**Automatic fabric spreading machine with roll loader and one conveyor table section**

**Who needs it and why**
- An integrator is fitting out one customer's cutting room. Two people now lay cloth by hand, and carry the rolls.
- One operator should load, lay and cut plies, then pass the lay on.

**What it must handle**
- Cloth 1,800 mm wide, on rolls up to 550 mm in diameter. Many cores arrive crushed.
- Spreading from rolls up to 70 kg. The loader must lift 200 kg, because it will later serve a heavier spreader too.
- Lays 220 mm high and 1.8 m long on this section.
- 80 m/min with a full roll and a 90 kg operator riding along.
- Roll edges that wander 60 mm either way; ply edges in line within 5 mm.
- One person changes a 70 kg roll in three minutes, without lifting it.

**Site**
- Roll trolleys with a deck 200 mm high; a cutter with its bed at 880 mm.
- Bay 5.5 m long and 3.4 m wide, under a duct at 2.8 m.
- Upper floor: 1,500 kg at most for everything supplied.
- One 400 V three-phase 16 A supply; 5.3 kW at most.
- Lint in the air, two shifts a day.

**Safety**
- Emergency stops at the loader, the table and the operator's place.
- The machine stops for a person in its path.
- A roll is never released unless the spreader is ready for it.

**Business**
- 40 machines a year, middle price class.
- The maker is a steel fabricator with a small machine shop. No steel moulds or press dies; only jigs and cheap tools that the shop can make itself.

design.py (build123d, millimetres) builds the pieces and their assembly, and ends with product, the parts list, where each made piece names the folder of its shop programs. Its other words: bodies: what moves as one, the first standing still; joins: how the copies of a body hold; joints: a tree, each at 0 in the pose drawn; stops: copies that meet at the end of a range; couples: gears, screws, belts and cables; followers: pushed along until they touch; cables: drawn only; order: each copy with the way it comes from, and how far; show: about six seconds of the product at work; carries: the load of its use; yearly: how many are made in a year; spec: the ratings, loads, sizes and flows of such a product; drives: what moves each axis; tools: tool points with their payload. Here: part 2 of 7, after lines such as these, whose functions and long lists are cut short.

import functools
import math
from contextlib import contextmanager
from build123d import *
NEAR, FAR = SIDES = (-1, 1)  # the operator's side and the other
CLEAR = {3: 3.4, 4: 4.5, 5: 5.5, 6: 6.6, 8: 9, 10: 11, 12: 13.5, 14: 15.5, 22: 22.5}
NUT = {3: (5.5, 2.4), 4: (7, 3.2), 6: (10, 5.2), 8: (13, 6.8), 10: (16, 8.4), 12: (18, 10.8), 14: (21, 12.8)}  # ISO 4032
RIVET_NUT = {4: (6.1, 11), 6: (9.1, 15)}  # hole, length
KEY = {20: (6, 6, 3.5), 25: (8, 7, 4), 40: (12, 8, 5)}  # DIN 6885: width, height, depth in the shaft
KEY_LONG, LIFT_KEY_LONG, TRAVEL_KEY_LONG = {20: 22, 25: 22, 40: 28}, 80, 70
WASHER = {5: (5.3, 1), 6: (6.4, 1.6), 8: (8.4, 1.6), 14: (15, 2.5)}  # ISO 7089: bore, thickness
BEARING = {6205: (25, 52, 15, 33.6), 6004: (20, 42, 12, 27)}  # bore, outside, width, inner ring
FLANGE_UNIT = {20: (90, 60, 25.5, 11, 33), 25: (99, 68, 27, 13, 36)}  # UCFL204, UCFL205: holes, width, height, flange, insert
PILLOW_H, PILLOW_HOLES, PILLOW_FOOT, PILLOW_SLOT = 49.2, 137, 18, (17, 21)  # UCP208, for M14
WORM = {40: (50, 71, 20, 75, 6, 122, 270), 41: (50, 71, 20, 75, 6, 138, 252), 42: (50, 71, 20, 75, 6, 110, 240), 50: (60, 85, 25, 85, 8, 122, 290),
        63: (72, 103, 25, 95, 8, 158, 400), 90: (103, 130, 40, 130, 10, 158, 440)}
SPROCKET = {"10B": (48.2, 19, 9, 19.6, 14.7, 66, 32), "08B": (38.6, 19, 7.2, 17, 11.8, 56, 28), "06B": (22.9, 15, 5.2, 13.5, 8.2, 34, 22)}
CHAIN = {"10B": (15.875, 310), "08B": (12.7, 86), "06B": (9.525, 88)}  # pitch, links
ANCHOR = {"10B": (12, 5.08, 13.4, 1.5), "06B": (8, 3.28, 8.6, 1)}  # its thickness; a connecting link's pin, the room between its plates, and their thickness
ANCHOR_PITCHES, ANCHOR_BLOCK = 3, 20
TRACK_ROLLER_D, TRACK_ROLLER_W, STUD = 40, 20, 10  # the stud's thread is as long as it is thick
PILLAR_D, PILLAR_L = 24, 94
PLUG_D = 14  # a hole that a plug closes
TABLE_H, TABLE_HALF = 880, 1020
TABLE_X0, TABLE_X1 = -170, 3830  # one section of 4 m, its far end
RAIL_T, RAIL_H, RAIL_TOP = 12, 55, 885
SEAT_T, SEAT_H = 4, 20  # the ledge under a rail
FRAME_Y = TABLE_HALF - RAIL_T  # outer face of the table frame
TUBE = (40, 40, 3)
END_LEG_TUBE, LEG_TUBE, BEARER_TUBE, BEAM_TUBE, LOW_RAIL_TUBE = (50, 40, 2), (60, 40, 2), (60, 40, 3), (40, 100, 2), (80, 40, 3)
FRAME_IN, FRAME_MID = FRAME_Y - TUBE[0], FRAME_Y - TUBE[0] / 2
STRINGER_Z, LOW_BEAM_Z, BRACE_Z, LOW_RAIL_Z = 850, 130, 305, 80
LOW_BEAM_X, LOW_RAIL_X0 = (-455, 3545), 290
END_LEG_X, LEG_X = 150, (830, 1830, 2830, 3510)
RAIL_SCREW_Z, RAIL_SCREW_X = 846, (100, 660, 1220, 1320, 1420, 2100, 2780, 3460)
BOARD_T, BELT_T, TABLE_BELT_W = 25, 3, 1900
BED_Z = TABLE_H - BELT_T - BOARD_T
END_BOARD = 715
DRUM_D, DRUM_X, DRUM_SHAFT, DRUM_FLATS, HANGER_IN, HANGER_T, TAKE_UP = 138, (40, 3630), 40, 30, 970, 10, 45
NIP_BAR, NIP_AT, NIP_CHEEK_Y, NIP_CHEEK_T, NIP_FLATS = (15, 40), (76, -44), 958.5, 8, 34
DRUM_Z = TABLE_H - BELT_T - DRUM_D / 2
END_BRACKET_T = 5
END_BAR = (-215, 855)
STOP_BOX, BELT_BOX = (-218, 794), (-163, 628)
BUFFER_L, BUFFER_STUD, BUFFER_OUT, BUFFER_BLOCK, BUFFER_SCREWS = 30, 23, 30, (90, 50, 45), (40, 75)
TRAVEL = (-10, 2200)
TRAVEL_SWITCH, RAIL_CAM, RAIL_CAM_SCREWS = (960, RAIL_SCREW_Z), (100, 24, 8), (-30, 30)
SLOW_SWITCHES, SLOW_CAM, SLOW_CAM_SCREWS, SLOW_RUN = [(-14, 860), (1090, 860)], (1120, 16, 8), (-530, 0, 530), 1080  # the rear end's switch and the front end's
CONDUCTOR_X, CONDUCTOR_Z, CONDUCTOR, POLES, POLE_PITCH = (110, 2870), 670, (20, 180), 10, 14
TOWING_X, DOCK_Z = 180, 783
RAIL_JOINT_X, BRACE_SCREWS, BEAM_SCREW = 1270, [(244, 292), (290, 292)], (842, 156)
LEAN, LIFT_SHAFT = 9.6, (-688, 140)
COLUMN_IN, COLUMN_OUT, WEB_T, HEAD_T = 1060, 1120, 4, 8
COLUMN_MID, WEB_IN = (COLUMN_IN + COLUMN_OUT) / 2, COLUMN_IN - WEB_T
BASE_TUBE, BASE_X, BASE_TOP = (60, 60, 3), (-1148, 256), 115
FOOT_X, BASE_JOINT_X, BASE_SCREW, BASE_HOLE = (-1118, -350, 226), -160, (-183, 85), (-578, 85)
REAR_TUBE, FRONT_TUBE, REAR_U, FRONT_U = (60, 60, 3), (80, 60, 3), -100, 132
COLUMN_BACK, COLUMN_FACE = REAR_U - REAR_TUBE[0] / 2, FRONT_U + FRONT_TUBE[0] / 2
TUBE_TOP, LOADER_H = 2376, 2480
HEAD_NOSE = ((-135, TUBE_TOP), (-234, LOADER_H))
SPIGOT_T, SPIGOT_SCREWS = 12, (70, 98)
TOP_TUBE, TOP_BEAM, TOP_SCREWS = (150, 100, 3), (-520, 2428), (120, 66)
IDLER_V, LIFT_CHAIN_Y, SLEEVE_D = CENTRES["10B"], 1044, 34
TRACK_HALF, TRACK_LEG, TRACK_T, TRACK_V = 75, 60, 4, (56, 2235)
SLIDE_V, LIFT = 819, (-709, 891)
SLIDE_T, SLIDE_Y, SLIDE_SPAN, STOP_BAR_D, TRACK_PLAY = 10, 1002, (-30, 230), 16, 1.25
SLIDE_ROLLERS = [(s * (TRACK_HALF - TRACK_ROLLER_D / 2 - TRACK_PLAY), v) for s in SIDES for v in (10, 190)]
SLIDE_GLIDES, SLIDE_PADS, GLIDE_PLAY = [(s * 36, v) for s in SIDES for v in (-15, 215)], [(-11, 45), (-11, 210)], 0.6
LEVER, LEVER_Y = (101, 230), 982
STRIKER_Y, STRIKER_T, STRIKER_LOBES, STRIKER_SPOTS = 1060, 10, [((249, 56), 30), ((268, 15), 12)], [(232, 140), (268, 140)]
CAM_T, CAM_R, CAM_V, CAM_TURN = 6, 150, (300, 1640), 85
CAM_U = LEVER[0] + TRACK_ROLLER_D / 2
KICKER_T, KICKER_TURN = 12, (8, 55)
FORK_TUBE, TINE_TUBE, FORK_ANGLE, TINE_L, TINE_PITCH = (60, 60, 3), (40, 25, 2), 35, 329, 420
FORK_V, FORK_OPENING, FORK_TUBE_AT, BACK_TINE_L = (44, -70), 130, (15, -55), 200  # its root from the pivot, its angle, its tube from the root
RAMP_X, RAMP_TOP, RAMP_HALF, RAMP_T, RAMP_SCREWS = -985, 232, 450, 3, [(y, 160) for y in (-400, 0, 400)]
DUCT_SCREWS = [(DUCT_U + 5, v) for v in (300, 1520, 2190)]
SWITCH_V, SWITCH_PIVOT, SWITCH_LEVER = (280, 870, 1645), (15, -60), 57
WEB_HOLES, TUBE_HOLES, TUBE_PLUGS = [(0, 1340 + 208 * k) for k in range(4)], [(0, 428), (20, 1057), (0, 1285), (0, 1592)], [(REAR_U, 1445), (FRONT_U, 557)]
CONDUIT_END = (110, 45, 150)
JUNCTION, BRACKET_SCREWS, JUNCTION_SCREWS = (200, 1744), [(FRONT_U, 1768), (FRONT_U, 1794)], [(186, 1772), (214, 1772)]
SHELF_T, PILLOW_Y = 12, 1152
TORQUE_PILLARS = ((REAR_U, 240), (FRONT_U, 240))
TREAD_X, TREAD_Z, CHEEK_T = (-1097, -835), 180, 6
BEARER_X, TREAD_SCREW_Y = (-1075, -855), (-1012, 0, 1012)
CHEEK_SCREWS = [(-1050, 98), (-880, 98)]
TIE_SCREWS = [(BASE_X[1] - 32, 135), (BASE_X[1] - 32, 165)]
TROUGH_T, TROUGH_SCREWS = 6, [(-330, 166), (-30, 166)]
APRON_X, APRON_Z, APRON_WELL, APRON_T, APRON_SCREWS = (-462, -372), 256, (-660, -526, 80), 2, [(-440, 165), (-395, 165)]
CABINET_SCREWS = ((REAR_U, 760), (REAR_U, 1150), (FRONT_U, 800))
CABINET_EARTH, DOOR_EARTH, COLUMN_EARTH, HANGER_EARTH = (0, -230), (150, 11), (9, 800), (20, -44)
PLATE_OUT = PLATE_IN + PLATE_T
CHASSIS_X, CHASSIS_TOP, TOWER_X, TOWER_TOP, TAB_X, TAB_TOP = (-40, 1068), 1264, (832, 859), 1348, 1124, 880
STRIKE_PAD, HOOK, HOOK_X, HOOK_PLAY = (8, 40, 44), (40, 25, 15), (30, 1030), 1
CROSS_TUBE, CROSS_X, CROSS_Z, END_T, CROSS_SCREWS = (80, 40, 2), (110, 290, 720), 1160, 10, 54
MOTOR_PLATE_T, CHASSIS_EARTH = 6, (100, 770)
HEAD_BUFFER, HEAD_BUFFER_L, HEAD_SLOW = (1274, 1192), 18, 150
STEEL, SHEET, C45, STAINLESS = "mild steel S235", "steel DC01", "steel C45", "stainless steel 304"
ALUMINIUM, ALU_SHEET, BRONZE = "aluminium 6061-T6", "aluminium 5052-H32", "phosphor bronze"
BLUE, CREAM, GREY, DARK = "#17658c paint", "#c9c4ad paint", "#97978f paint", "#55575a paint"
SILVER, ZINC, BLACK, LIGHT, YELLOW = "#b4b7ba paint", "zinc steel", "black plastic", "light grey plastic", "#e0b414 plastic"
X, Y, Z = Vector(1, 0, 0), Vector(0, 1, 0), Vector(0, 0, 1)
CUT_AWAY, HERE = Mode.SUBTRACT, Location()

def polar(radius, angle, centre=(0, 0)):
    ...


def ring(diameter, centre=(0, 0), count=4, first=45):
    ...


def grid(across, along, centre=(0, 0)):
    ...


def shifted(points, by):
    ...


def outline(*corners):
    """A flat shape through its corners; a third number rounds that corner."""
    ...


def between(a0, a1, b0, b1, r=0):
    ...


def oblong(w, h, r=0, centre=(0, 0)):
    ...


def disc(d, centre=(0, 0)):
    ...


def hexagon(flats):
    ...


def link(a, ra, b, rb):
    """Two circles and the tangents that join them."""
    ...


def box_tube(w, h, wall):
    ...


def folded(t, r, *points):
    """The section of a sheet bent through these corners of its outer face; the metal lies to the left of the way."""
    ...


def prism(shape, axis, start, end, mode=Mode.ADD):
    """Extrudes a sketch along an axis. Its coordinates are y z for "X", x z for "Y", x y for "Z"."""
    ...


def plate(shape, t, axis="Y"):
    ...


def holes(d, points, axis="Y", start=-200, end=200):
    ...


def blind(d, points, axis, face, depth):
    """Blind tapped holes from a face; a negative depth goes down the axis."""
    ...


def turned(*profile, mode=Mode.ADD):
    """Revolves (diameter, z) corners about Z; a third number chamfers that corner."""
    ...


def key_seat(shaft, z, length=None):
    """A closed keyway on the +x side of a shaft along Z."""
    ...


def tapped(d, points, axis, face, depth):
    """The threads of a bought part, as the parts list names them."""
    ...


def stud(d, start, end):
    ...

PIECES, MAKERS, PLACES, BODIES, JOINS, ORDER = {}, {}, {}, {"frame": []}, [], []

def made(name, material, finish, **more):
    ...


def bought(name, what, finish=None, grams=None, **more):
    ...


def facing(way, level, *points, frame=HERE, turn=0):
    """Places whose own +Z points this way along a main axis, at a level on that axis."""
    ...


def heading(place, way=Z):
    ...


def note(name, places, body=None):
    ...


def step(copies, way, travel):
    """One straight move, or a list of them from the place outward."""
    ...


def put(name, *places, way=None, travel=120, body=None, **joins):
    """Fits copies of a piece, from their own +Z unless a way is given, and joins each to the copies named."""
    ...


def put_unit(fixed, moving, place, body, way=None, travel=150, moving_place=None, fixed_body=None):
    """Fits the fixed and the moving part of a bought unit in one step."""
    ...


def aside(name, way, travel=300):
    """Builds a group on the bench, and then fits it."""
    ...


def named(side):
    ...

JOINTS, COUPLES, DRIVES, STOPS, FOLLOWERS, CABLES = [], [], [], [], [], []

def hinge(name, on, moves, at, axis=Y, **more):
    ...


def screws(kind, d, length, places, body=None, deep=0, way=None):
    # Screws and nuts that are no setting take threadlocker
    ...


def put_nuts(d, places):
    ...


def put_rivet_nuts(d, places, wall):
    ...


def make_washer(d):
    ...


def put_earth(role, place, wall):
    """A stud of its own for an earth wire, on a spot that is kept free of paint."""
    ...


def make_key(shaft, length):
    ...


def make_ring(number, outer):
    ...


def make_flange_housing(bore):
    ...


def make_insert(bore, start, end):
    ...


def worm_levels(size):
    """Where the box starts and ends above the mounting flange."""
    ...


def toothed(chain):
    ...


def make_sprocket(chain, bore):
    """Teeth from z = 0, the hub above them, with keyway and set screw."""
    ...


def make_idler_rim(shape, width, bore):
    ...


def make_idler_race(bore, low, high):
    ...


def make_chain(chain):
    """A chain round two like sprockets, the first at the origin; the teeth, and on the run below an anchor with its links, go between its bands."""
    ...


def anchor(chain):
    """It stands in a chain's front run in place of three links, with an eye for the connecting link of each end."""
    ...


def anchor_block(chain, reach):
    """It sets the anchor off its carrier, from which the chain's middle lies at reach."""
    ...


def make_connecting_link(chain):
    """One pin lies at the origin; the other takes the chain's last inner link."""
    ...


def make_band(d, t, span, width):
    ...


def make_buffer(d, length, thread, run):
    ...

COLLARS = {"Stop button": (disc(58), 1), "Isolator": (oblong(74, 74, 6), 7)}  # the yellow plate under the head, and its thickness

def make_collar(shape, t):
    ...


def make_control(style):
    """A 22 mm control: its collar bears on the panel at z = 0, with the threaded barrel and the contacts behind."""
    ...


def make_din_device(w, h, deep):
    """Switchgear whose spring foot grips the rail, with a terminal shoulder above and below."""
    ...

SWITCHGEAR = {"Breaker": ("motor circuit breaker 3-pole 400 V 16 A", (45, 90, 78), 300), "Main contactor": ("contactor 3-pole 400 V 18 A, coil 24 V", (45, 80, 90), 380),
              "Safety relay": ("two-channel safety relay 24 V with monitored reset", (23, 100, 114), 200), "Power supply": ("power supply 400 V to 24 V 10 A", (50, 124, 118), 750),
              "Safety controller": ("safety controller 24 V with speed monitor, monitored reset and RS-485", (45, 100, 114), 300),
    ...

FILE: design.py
for chain, (_, links) in CHAIN.items():
    bought(f"Chain {chain}", f"roller chain {chain}-1, {links - (ANCHOR_PITCHES + 2) * (chain in ANCHOR)} links", "blackened steel", {"10B": 4500, "08B": 760, "06B": 325}[chain])(functools.partial(make_chain, chain))
for chain in ANCHOR:
    bought(f"Connecting link {chain}", f"connecting link for roller chain {chain}-1, with spring clip", "blackened steel")(functools.partial(make_connecting_link, chain))
for name, size in (("Buffer", (40, BUFFER_L, 8, BUFFER_STUD)), ("Head buffer", (20, HEAD_BUFFER_L, 6, END_T))):
    bought(name, "rubber buffer {} x {}, steel stud M{}".format(*size), "black rubber", size[0] * size[1] // 20, material="rubber", threads=stud(size[2], 0, -size[3]))(functools.partial(make_buffer, *size))
for d in WASHER:
    bought(f"Washer M{d}", f"ISO7089 M{d}")(functools.partial(make_washer, d))
for d, (w, h, _) in KEY.items():
    bought(f"Key {d}", f"parallel key DIN 6885 A {w} x {h} x {KEY_LONG[d]}", "steel")(functools.partial(make_key, d, KEY_LONG[d]))
bought("Long key 40", f"parallel key DIN 6885 A 12 x 8 x {LIFT_KEY_LONG}", "steel")(functools.partial(make_key, 40, LIFT_KEY_LONG))
bought("Long key 25", f"parallel key DIN 6885 A 8 x 7 x {TRAVEL_KEY_LONG}", "steel")(functools.partial(make_key, 25, TRAVEL_KEY_LONG))
for number in BEARING:
    for part_of in ("outer", "inner"):
        bought(f"Bearing {number} {part_of}", f"BEARING {number}")(functools.partial(make_ring, number, part_of == "outer"))
for d, unit in ((20, "UCFL204"), (25, "UCFL205")):
    bought(f"Flange housing {d}", f"flange ball bearing unit {unit}", "dark grey paint", 16 * d)(functools.partial(make_flange_housing, d))
    bought(f"Flange insert {d}", f"flange ball bearing unit {unit}", "steel", threads=tapped(5, [(0, FLANGE_UNIT[d][4] - 3.6)], "X", d / 2, 7))(functools.partial(make_insert, d, 0, FLANGE_UNIT[d][4]))
for chain, d in (("10B", 40), ("08B", 25), ("06B", 20)):
    bought(f"Sprocket {chain}", f"sprocket {chain}, {SPROCKET[chain][1]} teeth, bore {d} with keyway", "blackened steel",
           threads=tapped(6, [(0, SPROCKET[chain][6] - 8)], "X", d / 2 + 3, (SPROCKET[chain][5] - d) / 2 - 3))(functools.partial(make_sprocket, chain, d))
for chain, d, low, high in (("10B", 20, -10, 12), ("06B", 12, -10, 8)):
    what = f"idler sprocket {chain} with sealed ball bearing"
    bought(f"Idler sprocket {chain}", what, "steel")(functools.partial(make_idler_rim, toothed(chain), SPROCKET[chain][2], d))
    bought(f"Idler race {chain}", what, "steel")(functools.partial(make_idler_race, d, low, high))
for name, style, what, finish in (("Stop button", "stop", "emergency stop button, two break contacts", "red plastic"), ("Green button", "button", "push button", "#14907c plastic"),
                                  ("White button", "button", "lit push button 24 V", "white plastic"), ("Black button", "button", "guarded push button", "#6d7074 plastic"),
                                  ("Selector", "selector", "selector switch", BLACK), ("Key switch", "key", "key switch", "chrome"), ("Knob", "knob", "potentiometer 10k with knob", BLACK),
                                  ("Toggle switch", "toggle", "toggle switch", "chrome"), ("Joystick", "joystick", "joystick switch", BLACK), ("Isolator", "isolator", "main switch 3-pole 400 V 16 A", "#a3261c plastic"),
                                  ("Twist grip", "throttle", "twist grip throttle with Hall sensor 5 V", "dark grey plastic")):
    bought(name, what + ", 22 mm", finish, 260 if style == "throttle" else 60, threads=stud(22, 0, -16))(functools.partial(make_control, style))
for name, (shape, t) in COLLARS.items():
    bought(f"{name} plate", "yellow backing plate with a hole of 22.5", YELLOW, material="ABS")(functools.partial(make_collar, shape, t))
for name, (what, size, grams) in SWITCHGEAR.items():
    bought(name, what + ", with DIN rail clip", LIGHT, grams)(functools.partial(make_din_device, *size))


# ======================================================================== table
BOARD_X = (LEG_X[0] - END_BOARD, *LEG_X[:3], LEG_X[2] + END_BOARD)
BOARD_SCREW_Y, BOARD_EDGE, BOARD_SINK = (-700, 700), 11, 13.6
FRONT_BUFFER_X = TAB_X + STRIKE_PAD[0] + TRAVEL[1]
REAR_BUFFER_X = CHASSIS_X[0] + TRAVEL[0]
FRONT_STOP_SCREWS = [(FRONT_BUFFER_X + BUFFER_L + run, RAIL_SCREW_Z) for run in BUFFER_SCREWS]
REAR_STOP_SCREWS = [(REAR_BUFFER_X - BUFFER_L - run, RAIL_SCREW_Z) for run in BUFFER_SCREWS]
LEG_L = STRINGER_Z - TUBE[1] / 2 - LOW_BEAM_Z - BEAM_TUBE[1] / 2
FOOT_SCREW_X = (END_LEG_X, *LEG_X)
RAIL_CAMS = [(TRAVEL_SWITCH[0] + end, TRAVEL_SWITCH[1]) for end in TRAVEL]
SLOW_CAMS = [(x + end - s * (SLOW_RUN - SLOW_CAM[0] / 2), z) for s, end, (x, z) in zip(SIDES, TRAVEL, SLOW_SWITCHES)]
RAIL_CAM_SINK, HANGER_MID, LUG_T = 11.4, HANGER_IN + HANGER_T / 2, 10
JAW = DRUM_SHAFT / 2 + TAKE_UP + NUT[10][1] + 2
LUG_SCREWS, NIP_SCREWS = [(0, -28), (0, -50)], [(NIP_AT[0], NIP_AT[1] + s * 13) for s in SIDES]
CONDUCTOR_SCREW_Z = [CONDUCTOR_Z + s * (CONDUCTOR[1] / 2 - 10) for s in SIDES]
LEG_Z, FOOT_PLATE_T, ROD_L = LOW_BEAM_Z + BEAM_TUBE[1] / 2, 15, 120


@made("Low beam", STEEL, BLUE)
def make_low_beam():
    with BuildPart() as part:
        prism(box_tube(*BEAM_TUBE[:2], 3), "X", *LOW_BEAM_X)
        holes(RIVET_NUT[6][0], shifted(TROUGH_SCREWS + APRON_SCREWS + TIE_SCREWS + [BEAM_SCREW], (0, -LOW_BEAM_Z)))
        holes(CLEAR[12], [(x, 0) for x in FOOT_SCREW_X], "Z", -BEAM_TUBE[1], 0)
    return part.part


@made("Foot plate", STEEL, BLUE)
def make_foot_plate():
    with BuildPart() as part:
        prism(oblong(60, 30), "Z", -FOOT_PLATE_T, 0)
        holes(12, [(0, 0)], "Z")
    return part.part


@bought("Levelling foot", "levelling foot 60, stem M12 with hexagon", ZINC, 170, threads=stud(12, 24, 120))
def make_levelling_foot():
    with BuildPart() as part:
        turned((0, 0), (60, 0), (60, 5), (22, 14), (12, 14), (12, 120, 1), (0, 120))
        prism(hexagon(17), "Z", 14, 24)
    return part.part


def leg(section, *heights):
    """The holes in one wall take what runs along the far side."""
    with BuildPart() as part:
        prism(box_tube(*section), "Z", 0, LEG_L)
        holes(RIVET_NUT[6][0], [(0, z - LEG_Z) for z in heights], "Y", 0, section[1])
    return part.part


@made("End leg", STEEL, BLUE)
def make_end_leg():
    return leg(END_LEG_TUBE, *CONDUCTOR_SCREW_Z, DOCK_Z)


@made("Table leg", STEEL, GREY)
def make_table_leg():
    return leg(LEG_TUBE, *CONDUCTOR_SCREW_Z)


@made("Table brace", STEEL, BLUE)
def make_table_brace():
    with BuildPart() as part:
        prism(box_tube(*BEAM_TUBE), "X", END_LEG_X + END_LEG_TUBE[0] / 2, LEG_X[0] - LEG_TUBE[0] / 2)
        holes(RIVET_NUT[6][0], shifted(BRACE_SCREWS, (0, -BRACE_Z)))
    return part.part


@made("End gusset", STEEL, BLUE)
def make_end_gusset():
    """It hangs under the stringer's end."""
    with BuildPart() as part:
        plate(outline((-150, 0), (-30, 0), (-30, -96, 3), (-46, -96, 3), (-93, -16, 6), (-150, -16, 3)), 4)
    return part.part


@made("Stringer", STEEL, GREY)
def make_stringer():
    with BuildPart() as part:
        prism(box_tube(*TUBE), "X", TABLE_X0, TABLE_X1)
        holes(RIVET_NUT[6][0], [(x, RAIL_SCREW_Z - STRINGER_Z) for x in RAIL_SCREW_X])
    return part.part


@made("Table tie", STEEL, GREY)
def make_table_tie():
    with BuildPart() as part:
        plate(box_tube(*TUBE[:2], 2), 2 * FRAME_IN)
    return part.part


@made("Bed bearer", STEEL, GREY)
def make_bed_bearer():
    with BuildPart() as part:
        plate(box_tube(*BEARER_TUBE), 2 * FRAME_IN)
        holes(RIVET_NUT[6][0], [(s * (BOARD_EDGE + 6), y) for s in SIDES for y in BOARD_SCREW_Y], "Z", 0, 30)
    return part.part


@made("Low rail", STEEL, "#7c796c paint")
def make_low_rail():
    with BuildPart() as part:
        prism(box_tube(*LOW_RAIL_TUBE), "X", 0, TABLE_X1 - LOW_RAIL_X0)
    return part.part


@made("Drum hanger", STEEL, BLUE)
def make_drum_hanger():
    """Its jaw takes the flats of a drum's shaft; +x points to the table's middle."""
    top, jaw, throat = STRINGER_Z - TUBE[1] / 2 - DRUM_Z, DRUM_FLATS / 2 + 0.25, DRUM_SHAFT / 2 + 5
    with BuildPart() as part:
        plate(outline((-JAW, top), (60, top), (60, -62, 20), (-JAW, -62), (-JAW, -jaw, 2), (throat, -jaw, 6), (throat, jaw, 6), (-JAW, jaw, 2)), HANGER_T)
        holes(CLEAR[6], [HANGER_EARTH])
        blind(5, LUG_SCREWS, "X", -JAW, 14)
    return part.part


@made("Drum lug", STEEL, BLUE)
def make_drum_lug():
    """It bridges the hanger's jaw; the nut on its face draws the drum outward, to tension and track the belt."""
    with BuildPart() as part:
        prism(between(-16, 16, -62, 21, 3), "X", -JAW - LUG_T, -JAW)
        holes(CLEAR[10], [(0, 0)], "X")
        holes(CLEAR[5], LUG_SCREWS, "X")
    return part.part


@bought("Take-up rod", f"threaded rod DIN 976 M10 x {ROD_L}", ZINC, threads=stud(10, 0, ROD_L))
def make_take_up_rod():
    with BuildPart() as part:
        turned((0, 0), (10, 0, 0.8), (10, ROD_L, 0.8), (0, ROD_L))
    return part.part


@made("Nip bar", ALUMINIUM, "aluminium")
def make_nip_bar():
    """It fills the wedge between a drum and the belt's return run to within 5."""
    with BuildPart() as part:
        plate(oblong(*NIP_BAR, 0, NIP_AT), 2 * NIP_CHEEK_Y)
        for s in SIDES:
            blind(6, NIP_SCREWS, "Y", s * NIP_CHEEK_Y, -s * 16)
    return part.part


@made("Nip cheek", ALU_SHEET, "aluminium")
def make_nip_cheek():
    """It closes that wedge at the side, and rides on the drum's shaft, so that the gaps stay as the belt is taken up."""
    front = NIP_AT[0] + 12
    with BuildPart() as part:
        plate(outline((-32, 28, 12), (30, 28, 12), (front, -20, 8), (front, -82, 8), (-32, -82, 12)), NIP_CHEEK_T)
        prism(oblong(DRUM_SHAFT + 0.4, NIP_FLATS + 0.4, 6), "Y", -10, 10, CUT_AWAY)
        holes(CLEAR[6], NIP_SCREWS)
    return part.part


@made("Rail seat", STEEL, GREY)
def make_rail_seat():
    """It carries the rail's inner edge, and leaves the outer one to the carriage's hooks."""
    with BuildPart() as part:
        plate(between(-SEAT_T / 2, SEAT_T / 2, -SEAT_H, 0), 40, "X")
    return part.part


def rail_cam(size, screw_x):
    with BuildPart() as part:
        prism(oblong(*size[:2]), "Z", -size[2], 0)
        with Locations(*[(x, 0, 0) for x in screw_x]):
            CounterSinkHole(CLEAR[5] / 2, RAIL_CAM_SINK / 2, size[2], counter_sink_angle=90)
    return part.part


@made("Rail cam", STEEL, ZINC)
def make_rail_cam():
    """It trips the travel's end switch 50 before the buffers; from creep speed the carriage stops in 45."""
    return rail_cam(RAIL_CAM, RAIL_CAM_SCREWS)


@made("Slow cam", STEEL, ZINC)
def make_slow_cam():
    """On it the carriage must slow to 250 mm/s, which takes 860 mm from full speed."""
    return rail_cam(SLOW_CAM, SLOW_CAM_SCREWS)


def rail(start, end):
    """The two lengths of a rail butt between two of its screws."""
    within = lambda spots: [(x, z - RAIL_TOP) for x, z in spots if start < x < end]
    cams = [(x + run, z) for spots, runs in ((RAIL_CAMS, RAIL_CAM_SCREWS), (SLOW_CAMS, SLOW_CAM_SCREWS)) for x, z in spots for run in runs]
    with BuildPart() as part:
        prism(between(-RAIL_T / 2, RAIL_T / 2, -RAIL_H, 0), "X", start, end)
        holes(CLEAR[6], within((x, RAIL_SCREW_Z) for x in RAIL_SCREW_X))
        holes(8, within(FRONT_STOP_SCREWS + REAR_STOP_SCREWS))
        holes(5, within(cams))
    return part.part


@made("Rail", STEEL, ZINC)
def make_rail():
    return rail(TABLE_X0, RAIL_JOINT_X - 0.5)


@made("Long rail", STEEL, ZINC)
def make_long_rail():
    return rail(RAIL_JOINT_X + 0.5, TABLE_X1)


def make_conductor(length, size, poles, pitch, screw_spots):
    """An insulating bar along X with a narrow slot over each copper strip."""
    deep, width = size
    with BuildPart() as part:
        plate(between(-width / 2, width / 2, 0, deep, 1), length, "X")
        prism(Sketch([oblong(5, 16, 0, ((k - (poles - 1) / 2) * pitch, deep)) for k in range(poles)]), "X", -length, length, CUT_AWAY)
        holes(*screw_spots, "Z")
    return part.part


def make_collector(size, poles, pitch, gap, thread, screw_spots):
    """Its foot lies at z = 0, and its sprung shoes reach across the gap to the strips."""
    with BuildPart() as part:
        prism(oblong(*size[:2], 3), "Z", 0, size[2])
        prism(Sketch([oblong(size[0] - 30, 4, 1, (0, (k - (poles - 1) / 2) * pitch)) for k in range(poles)]), "Z", size[2], size[2] + gap + 8)
        holes(thread, screw_spots, "Z")
    return part.part


CONDUCTOR_MID, COLLECTOR_SCREWS = sum(CONDUCTOR_X) / 2, [(0, s * 80) for s in SIDES]
CONDUCTOR_SCREWS = [(x, z) for x in FOOT_SCREW_X[:4] for z in CONDUCTOR_SCREW_Z]
bought("Conductor rail", "finger-safe conductor rail, 10 poles, 400 V 25 A, with end feed", "#7d8083 plastic", 6400, material="PVC")(
    functools.partial(make_conductor, CONDUCTOR_X[1] - CONDUCTOR_X[0], CONDUCTOR, POLES, POLE_PITCH, (CLEAR[6], shifted(CONDUCTOR_SCREWS, (-CONDUCTOR_MID, -CONDUCTOR_Z)))))
bought("Collector", "current collector with 10 sprung shoes, 400 V 25 A, with terminals", BLACK, 450, threads=tapped(6, COLLECTOR_SCREWS, "Z", 0, 14))(
    functools.partial(make_collector, (90, CONDUCTOR[1], 14), POLES, POLE_PITCH, PLATE_OUT - FRAME_Y - CONDUCTOR[0] - 14, 6, COLLECTOR_SCREWS))


@bought("Dock switch", "block inductive switch 24 V, range 15", "#d9822b plastic", 90)
def make_dock_switch():
    """It sees the towing arm while the carriage stands at the loader."""
    with BuildPart() as part:
        prism(between(-12, 48, -14, 14, 3), "Z", 0, 30)
        holes(CLEAR[6], [(0, 0)], "Z")
    return part.part


def board(length, screw_x):
    with BuildPart() as part:
        prism(between(0.5, length - 0.5, -TABLE_BELT_W / 2, TABLE_BELT_W / 2), "Z", -BOARD_T, 0)
        with Locations(*[(x, y, 0) for x in screw_x for y in BOARD_SCREW_Y]):
            CounterSinkHole(CLEAR[6] / 2, BOARD_SINK / 2, BOARD_T, counter_sink_angle=90)
    return part.part


BOARD_SCREW_X = {"End board": (END_LEG_X - BOARD_X[0] + BOARD_EDGE + 6, END_BOARD - BOARD_EDGE - 6), "Bed board": (BOARD_EDGE + 6, LEG_X[1] - LEG_X[0] - BOARD_EDGE - 6)}


@made("End board", "plywood", "plywood")
def make_end_board():
    return board(END_BOARD, BOARD_SCREW_X["End board"])


@made("Bed board", "plywood", "plywood")
def make_bed_board():
    return board(LEG_X[1] - LEG_X[0], BOARD_SCREW_X["Bed board"])


def make_drum_shaft(stator):
    end = [(0, DRUM_END), (DRUM_SHAFT, DRUM_END, 1), (DRUM_SHAFT, 940), (70, 940), (70, 920), (30, 920)]
    with BuildPart() as part:
        if stator:
            prism(disc(118), "Z", 560, 900)
        turned(*end, *[(p[0], -p[1], *p[2:]) for p in end[::-1]])
        for s in SIDES:
            holes(10, [(0, s * HANGER_MID)], "Y")
            for flats, shoulder in ((NIP_FLATS, NIP_CHEEK_Y), (DRUM_FLATS, HANGER_IN - 0.2)):
                prism(Sketch([oblong(10, DRUM_SHAFT, 0, (flat * (flats / 2 + 5), 0)) for flat in SIDES]), "Z", s * shoulder, s * DRUM_END, CUT_AWAY)
    return part.part


def make_drum_shell():
    end = [(DRUM_D, 955), (DRUM_SHAFT + 0.2, 955), (DRUM_SHAFT + 0.2, 940.1), (70.2, 940.1), (70.2, 919.9), (DRUM_D - 6, 919.9)]
    with BuildPart() as part:
        turned(*end, *[(d, -z) for d, z in end[::-1]])
    return part.part


DRUM_END = HANGER_IN + HANGER_T + 8
DRUM_THREADS = tapped(10, [(0, s * HANGER_MID) for s in SIDES], "Y", -DRUM_SHAFT / 2, DRUM_SHAFT)
for name, what, grams in (("Drum motor", "drum motor 138 with thermal cut-out, 400 V 1.5 kW, 0.2 m/s", 19000), ("Tail drum", "idler drum 138 with sealed ball bearings", 6000)):
    bought(f"{name} shaft", what, "steel", grams, threads=DRUM_THREADS)(functools.partial(make_drum_shaft, name == "Drum motor"))
    bought(f"{name} shell", what, "steel", 14000)(make_drum_shell)
bought("Table belt", "endless conveyor belt 1900 x 3, PVC on polyester fabric", "#cbbdb6 plastic", material="fabric")(functools.partial(make_band, DRUM_D, BELT_T, DRUM_X[1] - DRUM_X[0], TABLE_BELT_W))


@made("Buffer block", STEEL, GREY)
def make_buffer_block():
    """Its flank lies on the rail, and its end carries the buffer."""
    length, width, height = BUFFER_BLOCK
    with BuildPart() as part:
        plate(between(0, length, 0, width), height, "Z")
        holes(CLEAR[8], [(x, 0) for x in BUFFER_SCREWS])
        blind(8, [(BUFFER_OUT, 0)], "X", 0, BUFFER_STUD + 2)
    return part.part


@made("End bracket", STEEL, GREY)
def make_end_bracket():
    """It lies under the buffer block, and carries the end bar and the table's two boxes."""
    with BuildPart() as part:
        plate(outline((-250, 762, 6), (-250, 872, 6), (-90, 872, 6), (-90, 825, 6), (-152, 825, 6), (-152, 712, 6), (-130, 712, 6), (-130, 560, 6), (-196, 560, 6), (-196, 712, 6), (-178, 712, 6), (-178, 762, 6)), END_BRACKET_T)
        holes(CLEAR[8], REAR_STOP_SCREWS)
        holes(CLEAR[6], [END_BAR])
        holes(CLEAR[5], shifted(BOX_SCREWS, STOP_BOX) + shifted(BOX_SCREWS, BELT_BOX))
    return part.part


BOX_SCREWS = [(-18, -18), (18, 18)]


@made("End bar", ALUMINIUM, "aluminium")
def make_end_bar():
    with BuildPart() as part:
        plate(disc(16), 2 * TABLE_HALF)
        for s in SIDES:
            blind(6, [(0, 0)], "Y", s * TABLE_HALF, -s * 16)
    return part.part


@bought("Stop box", "emergency stop in a surface box, two break contacts", YELLOW, 200, threads=tapped(5, BOX_SCREWS, "Y", 0, -12))
def make_stop_box():
    with BuildPart() as part:
        prism(oblong(76, 76, 7), "Y", 0, -56)
        holes(7, grid(58, 58), "Y", -56, -53)
        holes(CLEAR[22], [(0, 0)], "Y", -56, -50)
        holes(5, BOX_SCREWS, "Y", 0, -12)
    return part.part


@bought("Stop mushroom", "emergency stop in a surface box, two break contacts", "red plastic", 25)
def make_stop_mushroom():
    with BuildPart() as part:
        turned((0, -6), (CLEAR[22], -6), (CLEAR[22], 12), (40, 12), (40, 20), (30, 26), (0, 28))
    return part.part


STATION = "control station 24 V with terminals, three buttons and a selector"
STATION_CAPS = {"Blue cap": ((20, 58), "#2d5f9e plastic"), "Yellow cap": ((20, 16), YELLOW), "White cap": ((20, -26), "white plastic"), "Selector cap": ((-22, 16), BLACK)}


@bought("Belt box", STATION, "#8e908c plastic", 420, threads=tapped(5, BOX_SCREWS, "Y", 0, -12))
def make_belt_box():
    with BuildPart() as part:
        prism(oblong(88, 172, 8), "Y", 0, -62)
        for spot, _ in STATION_CAPS.values():
            prism(disc(29, spot), "Y", -62, -71)
            holes(23, [spot], "Y", -65, -71)
        holes(6, grid(70, 154), "Y", -62, -59)
        holes(5, BOX_SCREWS, "Y", 0, -12)
    return part.part


def make_station_cap(lever):
    with BuildPart() as part:
        turned((0, 0), (23, 0), (23, 9, 1), (0, 9))
        if lever:
            prism(oblong(20, 6, 1), "Z", 9, 21)
    return part.part


for name, (_, finish) in STATION_CAPS.items():
    bought(name, STATION, finish, 4)(functools.partial(make_station_cap, name == "Selector cap"))


def drum_frame(end):
    """On a drum's axis, with +x toward the table's middle."""
    return Pos(DRUM_X[end > 0], 0, DRUM_Z) * Rot(0, 0, 90 + 90 * end)


def put_drum(name, end):
    frame = drum_frame(end)
    with aside(name.lower(), X * end, 320):
        drum = put_unit(f"{name} shaft", f"{name} shell", facing(Y, 0, (DRUM_X[end > 0], DRUM_Z))[0], name.lower())
        put("Nip bar", frame, way=-Z)
        for s in SIDES:
            put("Nip cheek", frame * Pos(0, s * (NIP_CHEEK_Y + NIP_CHEEK_T / 2), 0), way=Y * -end * s, travel=50)
            screws("Button", 6, 20, facing(Y * s, s * (NIP_CHEEK_Y + NIP_CHEEK_T), *NIP_SCREWS, frame=frame))
    for s in SIDES:
        hanger = frame * Pos(0, s * HANGER_MID, 0)
        along = lambda x, *spots: facing(-X, x, *(spots or [(0, 0)]), frame=hanger)
        put("Take-up rod", *along(DRUM_SHAFT / 2), travel=50)
        put("Nut M10", *along(NUT[10][1] - JAW), travel=50)
        put("Drum lug", hanger, way=X * end, travel=40)
        screws("Cap", 5, 20, along(-JAW - LUG_T, *LUG_SCREWS))
        put_nuts(10, along(-JAW - LUG_T))
    return drum

def build_table():
    beams, stringers, legs, braces = {}, {}, {}, {}
    for side in SIDES:
        y = side * FRAME_MID
        with aside(f"{named(side)} table side", Y * side):
            beams[side] = put("Low beam", Pos(0, y, LOW_BEAM_Z))
            put("Foot plate", *[Pos(x, y, LOW_BEAM_Z - BEAM_TUBE[1] / 2) for x in FOOT_SCREW_X], way=-Z, weld=beams[side])
            legs[side] = put("End leg", Pos(END_LEG_X, y, LEG_Z), weld=beams[side]) + put("Table leg", *[Pos(x, y, LEG_Z) for x in LEG_X], weld=beams[side])
            braces[side] = put("Table brace", Pos(0, y, BRACE_Z), way=Y * side, weld=legs[side][:2])
            stringers[side] = put("Stringer", Pos(0, y, STRINGER_Z), weld=legs[side])
            for post, x in zip(legs[side], FOOT_SCREW_X):
                put("Rail seat", Pos(x, side * (FRAME_Y + SEAT_T / 2), RAIL_TOP - RAIL_H), way=Y * side, weld=[post])
            put("Drum hanger", *[Pos(0, side * HANGER_MID, 0) * drum_frame(end) for end in SIDES], way=-Z, weld=stringers[side])
            put("End gusset", Pos(0, side * (FRAME_Y - 9), LEG_Z + LEG_L), way=-Z, weld=stringers[side])
            if side == NEAR:
                put("Low rail", Pos(LOW_RAIL_X0, -FRAME_Y - LOW_RAIL_TUBE[0] / 2, LOW_RAIL_Z), way=-Y, weld=beams[side])
        if side == NEAR:
            ties = put("Table tie", *[Pos(x, 0, LOW_BEAM_Z) for x in FOOT_SCREW_X], way=Y, weld=beams[side])
            bearers = put("Bed bearer", *[Pos(x, 0, BED_Z - BEARER_TUBE[1] / 2) for x in FOOT_SCREW_X], way=Y, weld=stringers[side])
    JOINS.extend([[tie, beams[FAR][0], "weld"] for tie in ties] + [[bearer, stringers[FAR][0], "weld"] for bearer in bearers])
    for k, place in enumerate([Pos(x, s * FRAME_MID, 0) for x in FOOT_SCREW_X for s in SIDES], 1):
        with aside(f"foot {k}", -Z, 60):
            put("Levelling foot", place)
            put("Nut M12", place * Pos(0, 0, LOW_BEAM_Z - BEAM_TUBE[1] / 2 - FOOT_PLATE_T - NUT[12][1]), travel=70)
    for side in SIDES:
        put_rivet_nuts(6, facing(Y * side, side * FRAME_Y, *TROUGH_SCREWS, *APRON_SCREWS, *TIE_SCREWS, BEAM_SCREW), beams[side])
        put_rivet_nuts(6, facing(Y * side, side * FRAME_Y, *BRACE_SCREWS), braces[side])
        screws("Button", 6, 12, facing(Y * side, side * FRAME_Y, *BRACE_SCREWS, BEAM_SCREW))
        put_rivet_nuts(6, facing(Y * side, side * FRAME_Y, *[(x, RAIL_SCREW_Z) for x in RAIL_SCREW_X]), stringers[side])
    for bearer, x in zip(bearers, FOOT_SCREW_X):
        spots = [x + s * (BOARD_EDGE + 6) for s in SIDES]
        put_rivet_nuts(6, facing(Z, BED_Z, *[(at, y) for at in spots if FOOT_SCREW_X[0] < at < FOOT_SCREW_X[-1] for y in BOARD_SCREW_Y]), [bearer])
    for name, place in (("End board", Pos(BOARD_X[0], 0, 0)), ("Bed board", Pos(BOARD_X[1], 0, 0)), ("Bed board", Pos(BOARD_X[2], 0, 0)), ("End board", Pos(BOARD_X[4], 0, 0) * Rot(0, 0, 180))):
        put(name, Pos(0, 0, BED_Z + BOARD_T) * place)
        screws("Flat", 6, 40, facing(Z, BED_Z + BOARD_T - 0.08, *[(x, y) for x in BOARD_SCREW_X[name] for y in BOARD_SCREW_Y], frame=place))
    put_earth("table", facing(-Y, -HANGER_IN - HANGER_T, (DRUM_X[1] - HANGER_EARTH[0], DRUM_Z + HANGER_EARTH[1]), turn=180)[0], HANGER_T)
    drums = {name: put_drum(name, end) for name, end in zip(("Tail drum", "Drum motor"), SIDES)}
    belt = put("Table belt", Pos(DRUM_X[0], 0, DRUM_Z), way="wound")
    hinge("table belt", "frame", "drum motor", (DRUM_X[1], 0, DRUM_Z))
    hinge("tail drum", "frame", "tail drum", (DRUM_X[0], 0, DRUM_Z))
    COUPLES.append({"follows": "tail drum", "drive": "table belt", "between": [drums["Tail drum"][1], drums["Drum motor"][1]], "belt": belt[0]})
    DRIVES.append({"joint": "table belt", "by": drums["Drum motor"], "rated": 400, "peak": 700, "speed": 166})
    for side in SIDES:
        out = Y * side
        for name in ("Rail", "Long rail"):
            put(name, Pos(0, side * (TABLE_HALF - RAIL_T / 2), RAIL_TOP), way=out)
        screws("Button", 6, 25, facing(out, side * TABLE_HALF, *[(x, RAIL_SCREW_Z) for x in RAIL_SCREW_X]))
    for side, name, spots, screw_x in ((NEAR, "Rail cam", RAIL_CAMS, RAIL_CAM_SCREWS), (FAR, "Slow cam", SLOW_CAMS, SLOW_CAM_SCREWS)):
        for place in facing(Y * side, side * (TABLE_HALF + RAIL_CAM[2]), *spots, turn=90):
            put(name, place, travel=20)
            screws("Flat", 5, 16, facing(Z, -0.1, *[(x, 0) for x in screw_x], frame=place))
    for post, x in zip(legs[FAR][:4], FOOT_SCREW_X):
        put_rivet_nuts(6, facing(Y, FRAME_Y, *[(x, z) for z in CONDUCTOR_SCREW_Z + [DOCK_Z] * (x == END_LEG_X)]), [post])
    put("Conductor rail", *facing(Y, FRAME_Y, (CONDUCTOR_MID, CONDUCTOR_Z), turn=90), travel=40)
    screws("Button", 6, 35, facing(Y, FRAME_Y + CONDUCTOR[0], *CONDUCTOR_SCREWS))
    put("Dock switch", *facing(Y, FRAME_Y, (END_LEG_X, DOCK_Z), turn=90), travel=40)
    screws("Button", 6, 45, facing(Y, FRAME_Y + 30, (END_LEG_X, DOCK_Z)))
    for side in SIDES:
        out, face = Y * side, TABLE_HALF + END_BRACKET_T
        with aside(f"{named(side)} table end", out):
            put("End bracket", Pos(0, side * (face - END_BRACKET_T / 2), 0))
            if side == NEAR:
                pair = note("Stop box", [Pos(STOP_BOX[0], -face, STOP_BOX[1])]) + note("Stop mushroom", facing(out, -face - 56, STOP_BOX))
                step(pair, out, 60)
                box = Pos(BELT_BOX[0], -face, BELT_BOX[1])
                step(note("Belt box", [box]) + [note(name, facing(out, -65, spot, frame=box))[0] for name, (spot, _) in STATION_CAPS.items()], out, 120)
                screws("Button", 5, 14, facing(Y, -TABLE_HALF, *shifted(BOX_SCREWS, STOP_BOX), *shifted(BOX_SCREWS, BELT_BOX)))
            put_buffer(f"{named(side)} rear", side, -1, REAR_BUFFER_X, face)
        screws("Cap", 8, 65, facing(out, side * (face + BUFFER_BLOCK[1]), *REAR_STOP_SCREWS))
    put("End bar", Pos(END_BAR[0], 0, END_BAR[1]))
    for side in SIDES:
        screws("Button", 6, 16, facing(Y * side, side * (TABLE_HALF + END_BRACKET_T), END_BAR))
    for side in SIDES:
        put_buffer(f"{named(side)} front", side, 1, FRONT_BUFFER_X, TABLE_HALF)
        screws("Cap", 8, 60, facing(Y * side, side * (TABLE_HALF + BUFFER_BLOCK[1]), *FRONT_STOP_SCREWS))


def put_buffer(name, side, end, x, face):
    """A buffer whose face stands at x, on a block that points toward this end of the table."""
    back, spot = x + end * BUFFER_L, (side * (face + BUFFER_OUT), RAIL_SCREW_Z)
    with aside(f"{name} buffer", Y * side, 80):
        put("Buffer block", Plane((back, side * face, RAIL_SCREW_Z), x_dir=X * end, z_dir=Z * end * side).location)
        put("Buffer", *facing(X * -end, back, spot), travel=30)


# ======================================================================== loader
COLUMN = Pos(LIFT_SHAFT[0], 0, LIFT_SHAFT[1]) * Rot(0, LEAN, 0)
UP = heading(COLUMN)


def on_column(u, v):
    spot = (COLUMN * Pos(u, 0, v)).position
    return spot.X, spot.Z


def to_column(x, z):
    spot = (COLUMN.inverse() * Pos(x, 0, z)).position
    return spot.X, spot.Z


def level_v(u, z):
    """How far up a column the height z is reached."""
    return (z - LIFT_SHAFT[1]) / UP.Z + u * UP.X / UP.Z


STOP_BAR_Y, STOP_BAR_V = SLIDE_Y + STOP_BAR_D / 2, [SLIDE_V + lift + span + s * STOP_BAR_D / 2 for lift, span, s in zip(LIFT, SLIDE_SPAN, SIDES)]
SHELF_Z = LIFT_SHAFT[1] - PILLOW_H
BASE_Z = BASE_TOP - BASE_TUBE[1] / 2
JACK_V, JACK_Y = IDLER_V - 30, (COLUMN_IN + COLUMN_OUT - HEAD_T) / 2
TORQUE_Y = COLUMN_OUT + PILLAR_L
TORSION_HALF, LIFT_REACH = 990, LIFT_CHAIN_Y - SLIDE_Y - SLIDE_T
LIFT_SHAFT_Y = (PILLOW_Y + 26, TORQUE_Y + MOTOR_PLATE_T + worm_levels(90)[1])
LIFT_KEYS = (LIFT_CHAIN_Y - 12, LIFT_SHAFT_Y[1] - 60)


@made("Base rail", STEEL, BLUE)
def make_base_rail():
    with BuildPart() as part:
        prism(box_tube(*BASE_TUBE), "X", BASE_X[0], BASE_JOINT_X)
        holes(RIVET_NUT[6][0], shifted(CHEEK_SCREWS, (0, -BASE_Z)))
        holes(CLEAR[8], shifted([BASE_SCREW, BASE_HOLE], (0, -BASE_Z)))
    return part.part


@made("Base link", STEEL, BLUE)
def make_base_link():
    """It carries the base rail on to the table."""
    with BuildPart() as part:
        prism(box_tube(*BASE_TUBE), "X", BASE_JOINT_X + 1.5, BASE_X[1])
    return part.part


@made("Base spigot", STEEL, BLUE)
def make_base_spigot():
    with BuildPart() as part:
        plate(between(-60, 50, -20, 20), 8)
        holes(8, [(BASE_SCREW[0] - BASE_JOINT_X, 0)])
    return part.part


@made("Foot gusset", STEEL, BLUE)
def make_foot_gusset():
    with BuildPart() as part:
        plate(outline((0, 0), (42, 0), (42, -5), (5, -48), (0, -48)), 6)
    return part.part


@made("Base foot", STEEL, BLUE)
def make_base_foot():
    with BuildPart() as part:
        prism(box_tube(*BASE_TUBE), "Z", 0, BASE_TOP - BASE_TUBE[1])
    return part.part


@made("Column spigot", STEEL, BLUE)
def make_column_spigot():
    lean = 22 * UP.X / UP.Z
    with BuildPart() as part:
        plate(outline((-22, -lean), (22, lean), (22, 130, 8), (-22, 130, 8)), SPIGOT_T)
        holes(8, [(0, v) for v in SPIGOT_SCREWS])
    return part.part


@made("Bearing shelf", STEEL, BLUE)
def make_bearing_shelf():
    with BuildPart() as part:
        prism(oblong(200, 2 * (PILLOW_Y - COLUMN_OUT), 2), "Z", -SHELF_T, 0)
        holes(CLEAR[14], [(s * PILLOW_HOLES / 2, 0) for s in SIDES], "Z")
    return part.part


@made("Table tie angle", STEEL, BLUE)
def make_table_tie_angle():
    """It closes the base link's end and is screwed to the table, in slots that let the table be levelled."""
    with BuildPart() as part:
        prism(folded(5, 5, (-55, 0), (5, 0), (5, COLUMN_OUT - FRAME_Y)), "Z", -90, 90)
        for x, z in shifted(TIE_SCREWS, (-BASE_X[1], -TIE_Z)):
            prism(link((x, z - 8), CLEAR[6] / 2, (x, z + 8), CLEAR[6] / 2), "Y", -10, 10, CUT_AWAY)
    return part.part


TIE_Z = (TIE_SCREWS[0][1] + TIE_SCREWS[1][1]) / 2


def column_tube(section, u):
    """Its origin lies on the base rail; both ends are mitred level."""
    foot = level_v(u, BASE_TOP)
    with BuildPart() as part:
        prism(box_tube(*section), "Z", -20, 2400)
        split(bisect_by=Plane((0, 0, 0), z_dir=heading(COLUMN.inverse())), keep=Keep.TOP)
        split(bisect_by=Plane((0, 0, level_v(u, TUBE_TOP) - foot), z_dir=heading(COLUMN.inverse())), keep=Keep.BOTTOM)
        holes(CLEAR[8], [(0, v) for v in SPIGOT_SCREWS])
        holes(RIVET_NUT[6][0], [(0, v - foot) for at, v in CABINET_SCREWS if at == u])
        holes(PLUG_D, [(0, v - foot) for at, v in TUBE_PLUGS if at == u])
        if u == FRONT_U:
            holes(CLEAR[8], shifted(TUBE_HOLES, (0, -foot)))
            holes(RIVET_NUT[4][0], [(y, v - foot) for v in SWITCH_V for y in SWITCH_HOLES], "X", 0, 50)
            holes(RIVET_NUT[4][0], shifted([*BRACKET_SCREWS, CONDUIT_SCREW], (-u, -foot)))
    return part.part


SWITCH_HOLES, CONDUIT_SCREW = (-10, 10), (FRONT_U + 2, CONDUIT_END[2] - 8)
SWITCH_SCREWS = [(y - COLUMN_MID, v) for v in SWITCH_V for y in SWITCH_HOLES]


@made("Rear column tube", STEEL, BLUE)
def make_rear_column_tube():
    return column_tube(REAR_TUBE, REAR_U)


@made("Front column tube", STEEL, BLUE)
def make_front_column_tube():
    return column_tube(FRONT_TUBE, FRONT_U)


def idler_slot():
    return link((0, IDLER_V - 6), 10.3, (0, IDLER_V + 22), 10.3)


@made("Column web", STEEL, BLUE)
def make_column_web():
    with BuildPart() as part:
        foot = BASE_TOP + 2
        plate(outline((COLUMN_BACK + 6, level_v(COLUMN_BACK + 6, foot)), (-26, level_v(-26, foot)), (-26, 26, 24), (26, 26, 24), (26, level_v(26, foot)), (COLUMN_FACE - 6, level_v(COLUMN_FACE - 6, foot)),
                      (COLUMN_FACE - 6, level_v(COLUMN_FACE - 6, TUBE_TOP)), to_column(*HEAD_NOSE[1]), (COLUMN_BACK + 6, level_v(COLUMN_BACK + 6, LOADER_H))), WEB_T)
        prism(idler_slot(), "Y", -10, 10, CUT_AWAY)
        holes(CLEAR[6], [COLUMN_EARTH, *WEB_HOLES])
        holes(4, DUCT_SCREWS)
    return part.part


HEAD_HOLES = [to_column(*p) for p in grid(*TOP_SCREWS, TOP_BEAM)]


@made("Column head", STEEL, BLUE)
def make_column_head():
    back, lug = TOP_BEAM[0] - TOP_TUBE[0] / 2, -370
    corners = [(back, TUBE_TOP), *HEAD_NOSE, (lug + 12, LOADER_H, 12), (lug + 12, LOADER_H + 36, 3), (lug - 12, LOADER_H + 36, 3), (lug - 12, LOADER_H, 12), (back, LOADER_H, 3)]
    with BuildPart() as part:
        plate(outline(*[(*to_column(*c[:2]), *c[2:]) for c in corners]), HEAD_T)
        prism(idler_slot(), "Y", -10, 10, CUT_AWAY)
        holes(CLEAR[8], HEAD_HOLES)
    return part.part


@made("Jack plate", STEEL, BLUE)
def make_jack_plate():
    with BuildPart() as part:
        plate(oblong(70, COLUMN_OUT - HEAD_T - COLUMN_IN), 10, "Z")
        holes(10, [(0, 0)], "Z")
    return part.part


@made("Lift track", STEEL, CREAM)
def make_lift_track():
    """An angle whose corner lies at the origin: one leg is the rollers' wall, the other the lip over the slide."""
    with BuildPart() as part:
        plate(outline((0, 0), (TRACK_LEG, 0), (TRACK_LEG, TRACK_T), (TRACK_T, TRACK_T), (TRACK_T, TRACK_LEG), (0, TRACK_LEG)), TRACK_V[1] - TRACK_V[0], "Z")
        holes(CLEAR[8], [(STOP_BAR_Y - WEB_IN + TRACK_LEG, s * (v - sum(TRACK_V) / 2)) for s in SIDES for v in STOP_BAR_V], "X")
    return part.part


@made("Stop bar", STEEL, ZINC)
def make_stop_bar():
    return tie_bar(STOP_BAR_D, 2 * TRACK_HALF, 8)


def cam_arc(r, start=0, end=CAM_TURN):
    return [polar(r, 180 - turn, (CAM_R, 0)) for turn in (start, (start + end) / 2, end)]


@made("Tip cam", STEEL, GREY)
def make_tip_cam():
    with BuildPart() as part:
        with BuildSketch(mode=Mode.PRIVATE) as strip:
            with BuildLine():
                outer, inner = ThreePointArc(*cam_arc(CAM_R)), ThreePointArc(*cam_arc(CAM_R - CAM_T))
                Polyline(outer @ 0, (0, CAM_V[0] - CAM_V[1]), (CAM_T, CAM_V[0] - CAM_V[1]), inner @ 0)
                Line(outer @ 1, inner @ 1)
            make_face()
        plate(strip.sketch, TRACK_LEG)
    return part.part


@made("Cam rib", STEEL, GREY)
def make_cam_rib():
    """It backs the cam's horn, where the roller bears."""
    with BuildPart() as part:
        with BuildSketch(mode=Mode.PRIVATE) as crescent:
            with BuildLine():
                back = ThreePointArc(*cam_arc(CAM_R - CAM_T))
                Polyline(back @ 0, (CAM_T, -110), (2 * CAM_T, -110), back @ 1 - Y * CAM_T, back @ 1)
            make_face()
        plate(crescent.sketch, CAM_T)
    return part.part


@made("Tip kicker", STEEL, CREAM)
def make_tip_kicker():
    """It turns the roller off the track's wall and after the cam, until the roll's weight is ahead of the pivot."""
    wall = TRACK_HALF + TRACK_T - CAM_U
    with BuildPart() as part:
        with BuildSketch(mode=Mode.PRIVATE) as wedge:
            with BuildLine():
                face = ThreePointArc(*cam_arc(CAM_R - wall, *KICKER_TURN))
                Polyline(face @ 1, face @ 1 + Vector(-8, 10), (wall, (face @ 1).Y + 10), (wall, (face @ 0).Y), face @ 0)
            make_face()
        plate(wedge.sketch, KICKER_T)
    return part.part


@made("Torque pillar", STEEL, BLUE)
def make_torque_pillar():
    with BuildPart() as part:
        prism(disc(PILLAR_D), "Z", 0, PILLAR_L)
        blind(8, [(0, 0)], "Z", PILLAR_L, -20)
    return part.part


@made("Torque plate", STEEL, BLUE)
def make_torque_plate():
    with BuildPart() as part:
        plate(outline((-85, -85, 20), (85, -85, 20), (FRONT_U + 24, 260, 18), (REAR_U - 22, 260, 18)), MOTOR_PLATE_T)
        holes(50, [(0, 0)])
        holes(CLEAR[10], ring(WORM[90][3]))
        holes(CLEAR[8], TORQUE_PILLARS)
    return part.part


@made("Top beam", STEEL, BLUE)
def make_top_beam():
    with BuildPart() as part:
        plate(box_tube(*TOP_TUBE), 2 * (COLUMN_OUT - HEAD_T - END_T))
    return part.part


@made("Top beam end", STEEL, BLUE)
def make_top_beam_end():
    with BuildPart() as part:
        plate(oblong(*TOP_TUBE[:2], 6), END_T)
        holes(8, grid(*TOP_SCREWS))
    return part.part


@made("Tread cheek", STEEL, BLUE)
def make_tread_cheek():
    notch = (TREAD_X[0] + TREAD_X[1]) / 2
    with BuildPart() as part:
        plate(outline((TREAD_X[0], 83), (TREAD_X[1], 83), (TREAD_X[1], TREAD_Z), (notch + 20, TREAD_Z), (notch, TREAD_Z - 52, 10), (notch - 20, TREAD_Z), (TREAD_X[0], TREAD_Z)), CHEEK_T)
        holes(CLEAR[6], CHEEK_SCREWS)
    return part.part


@made("Tread bearer", STEEL, BLUE)
def make_tread_bearer():
    with BuildPart() as part:
        plate(box_tube(*TUBE), 2 * (COLUMN_IN - CHEEK_T))
        holes(RIVET_NUT[6][0], [(0, y) for y in TREAD_SCREW_Y], "Z", 0, 30)
        holes(RIVET_NUT[6][0], [(y, 0) for y, _ in RAMP_SCREWS], "X", 0, 30)
    return part.part


@made("Roll ramp", STEEL, BLUE)
def make_roll_ramp():
    """A roll is pushed up it, on to the tips of the back tines, and runs down into the forks."""
    face = TREAD_X[1] + RAMP_T
    with BuildPart() as part:
        plate(folded(RAMP_T, RAMP_T, (face, TREAD_Z - TUBE[1]), (face, RAMP_TOP + 2), (RAMP_X, TREAD_Z + 4.5 + RAMP_T)), 2 * RAMP_HALF)
        holes(CLEAR[6], RAMP_SCREWS, "X", TREAD_X[1], face)
    return part.part


@bought("Chequer plate", "steel chequer plate 3/4.5, cut to size", "#7f9cb4 paint", 14500, material=STEEL)
def make_chequer_plate():
    middle, pitch = (TREAD_X[0] + TREAD_X[1]) / 2, 52
    screw_spots = [(x - middle, y) for x in BEARER_X for y in TREAD_SCREW_Y]
    spots = [(i * pitch, j * pitch, 45 if (i + j) % 2 else -45) for i in range(-2, 3) for j in range(-19, 20)]
    with BuildPart() as part:
        prism(oblong(TREAD_X[1] - TREAD_X[0], 2 * COLUMN_IN), "Z", 0, 3)
        holes(CLEAR[6], screw_spots, "Z")
        tear = Solid.extrude(outline((-28, 0), (0, -6), (28, 0), (0, 6)).face(), Z * 1.5)
        add([Pos(x, y, 3) * Rot(0, 0, turn) * tear for x, y, turn in spots if min(math.dist((x, y), s) for s in screw_spots) > 25])
    return part.part


@made("Lift slide", STEEL, ZINC)
def make_lift_slide():
    with BuildPart() as part:
        plate(between(-TRACK_HALF + 4, TRACK_HALF - 4, *SLIDE_SPAN, 8), SLIDE_T)
        holes(25, [(0, 0)])
        holes(STUD, SLIDE_ROLLERS)
        holes(7, SLIDE_GLIDES)
        holes(CLEAR[8], SLIDE_PADS)
    return part.part


@bought("Glide button", "push-in glide button 16, for a hole of 7", "white plastic", material="acetal (POM)")
def make_glide_button():
    """It runs under the track's lip."""
    head = SLIDE_Y - (WEB_IN - TRACK_LEG + TRACK_T) - GLIDE_PLAY
    with BuildPart() as part:
        turned((0, -8), (7.08, -8, 0.5), (7.08, 0), (16, 0), (16, head, 0.5), (0, head))
    return part.part


@made("Slide pad", "acetal (POM)", "white plastic")
def make_slide_pad():
    """It runs on the column's web; with the glide buttons it takes the twist of the chain's pull."""
    length = WEB_IN - SLIDE_Y - SLIDE_T - GLIDE_PLAY
    with BuildPart() as part:
        turned((0, 0), (25, 0, 0.5), (25, length, 2), (0, length))
        blind(8, [(0, 0)], "Z", 0, 24)
    return part.part


@made("Chain anchor", STEEL, ZINC)
def make_chain_anchor():
    return anchor("10B")


@made("Chain anchor block", STEEL, ZINC)
def make_chain_anchor_block():
    return anchor_block("10B", LIFT_REACH)


@made("Fork bush", BRONZE, "bronze")
def make_fork_bush():
    with BuildPart() as part:
        turned((20, -2.5, 0.3), (32, -2.5), (32, 0), (25.04, 0), (25.04, SLIDE_T + 6, 0.5), (20, SLIDE_T + 6, 0.3))
    return part.part


@made("Fork tube", STEEL, CREAM)
def make_fork_tube():
    with BuildPart() as part:
        plate(box_tube(*FORK_TUBE), 2 * LEVER_Y)
    return part.part


def tine(length):
    """Its upper face runs from the root of the fork's V, where it is mitred to its mate."""
    prism(Pos(0, -TINE_TUBE[1] / 2) * box_tube(*TINE_TUBE), "X", -20, length)
    split(bisect_by=Plane((0, 0, 0), z_dir=heading(Rot(0, 90 - FORK_OPENING / 2, 0), X)), keep=Keep.TOP)


@made("Fork tine", STEEL, CREAM)
def make_fork_tine():
    with BuildPart() as part:
        tine(TINE_L)
        split(bisect_by=Plane((TINE_L, 0, 0), z_dir=(1, 0, -1)), keep=Keep.BOTTOM)
    return part.part


@made("Back tine", STEEL, CREAM)
def make_back_tine():
    with BuildPart() as part:
        tine(BACK_TINE_L)
    return part.part


FORK = Pos((COLUMN * Pos(0, 0, SLIDE_V)).position) * Pos(FORK_V[0], 0, FORK_V[1]) * Rot(0, -FORK_ANGLE, 0)
FORK_TUBE_PLACE = FORK * Pos(FORK_TUBE_AT[0], 0, FORK_TUBE_AT[1])


def fork_lever():
    u, v = to_column(FORK_TUBE_PLACE.position.X, FORK_TUBE_PLACE.position.Z)
    plate(link((0, 0), 40, LEVER, 19), STUD)
    plate(link((0, 0), 38, (u, v - SLIDE_V), 46), STUD)
    holes(25.4, [(0, 0)])
    holes(STUD, [LEVER])


@made("Far fork lever", STEEL, CREAM)
def make_far_fork_lever():
    with BuildPart() as part:
        fork_lever()
    return part.part


@made("Near fork lever", STEEL, CREAM)
def make_near_fork_lever():
    """Its third arm carries the striker for the limit switches, high enough to clear the apron."""
    with BuildPart() as part:
        fork_lever()
        plate(link((LEVER[0] / 2, LEVER[1] / 2), 18, STRIKER_SPOTS[0], 14), STUD)
        plate(link(STRIKER_SPOTS[0], 16, STRIKER_SPOTS[1], 16), STUD)
        holes(CLEAR[8], STRIKER_SPOTS)
    return part.part


@made("Striker", STEEL, ZINC)
def make_striker():
    """Its wide lobe turns the low switch's lever by 30 degrees and passes the middle one's; the narrow one swings in on the top switch as the forks tip."""
    with BuildPart() as part:
        plate(link(*STRIKER_LOBES[0], *STRIKER_LOBES[1]), STRIKER_T)
        plate(link(*STRIKER_LOBES[0], (STRIKER_LOBES[0][0][0], STRIKER_SPOTS[0][1]), STRIKER_LOBES[0][1]), STRIKER_T)
        holes(CLEAR[8], STRIKER_SPOTS)
    return part.part


@made("Striker pillar", ALUMINIUM, "aluminium")
def make_striker_pillar():
    return tie_bar(20, STRIKER_Y - LEVER_Y - STUD, 8)


@made("Fork pin", STEEL, CREAM)
def make_fork_pin():
    collar = SLIDE_Y - 3.5 - LEVER_Y - STUD
    with BuildPart() as part:
        turned((0, -STUD), (25, -STUD, 1), (25, 0), (30, 0), (30, collar), (19.88, collar), (19.88, collar + 22, 1), (0, collar + 22))
    return part.part


def lift_stub(end, *keys):
    with BuildPart() as part:
        prism(disc(40), "Z", TORSION_HALF - 50, end)
        for z, length in zip(keys, (KEY_LONG[40], LIFT_KEY_LONG)):
            key_seat(40, z, length)
    return part.part
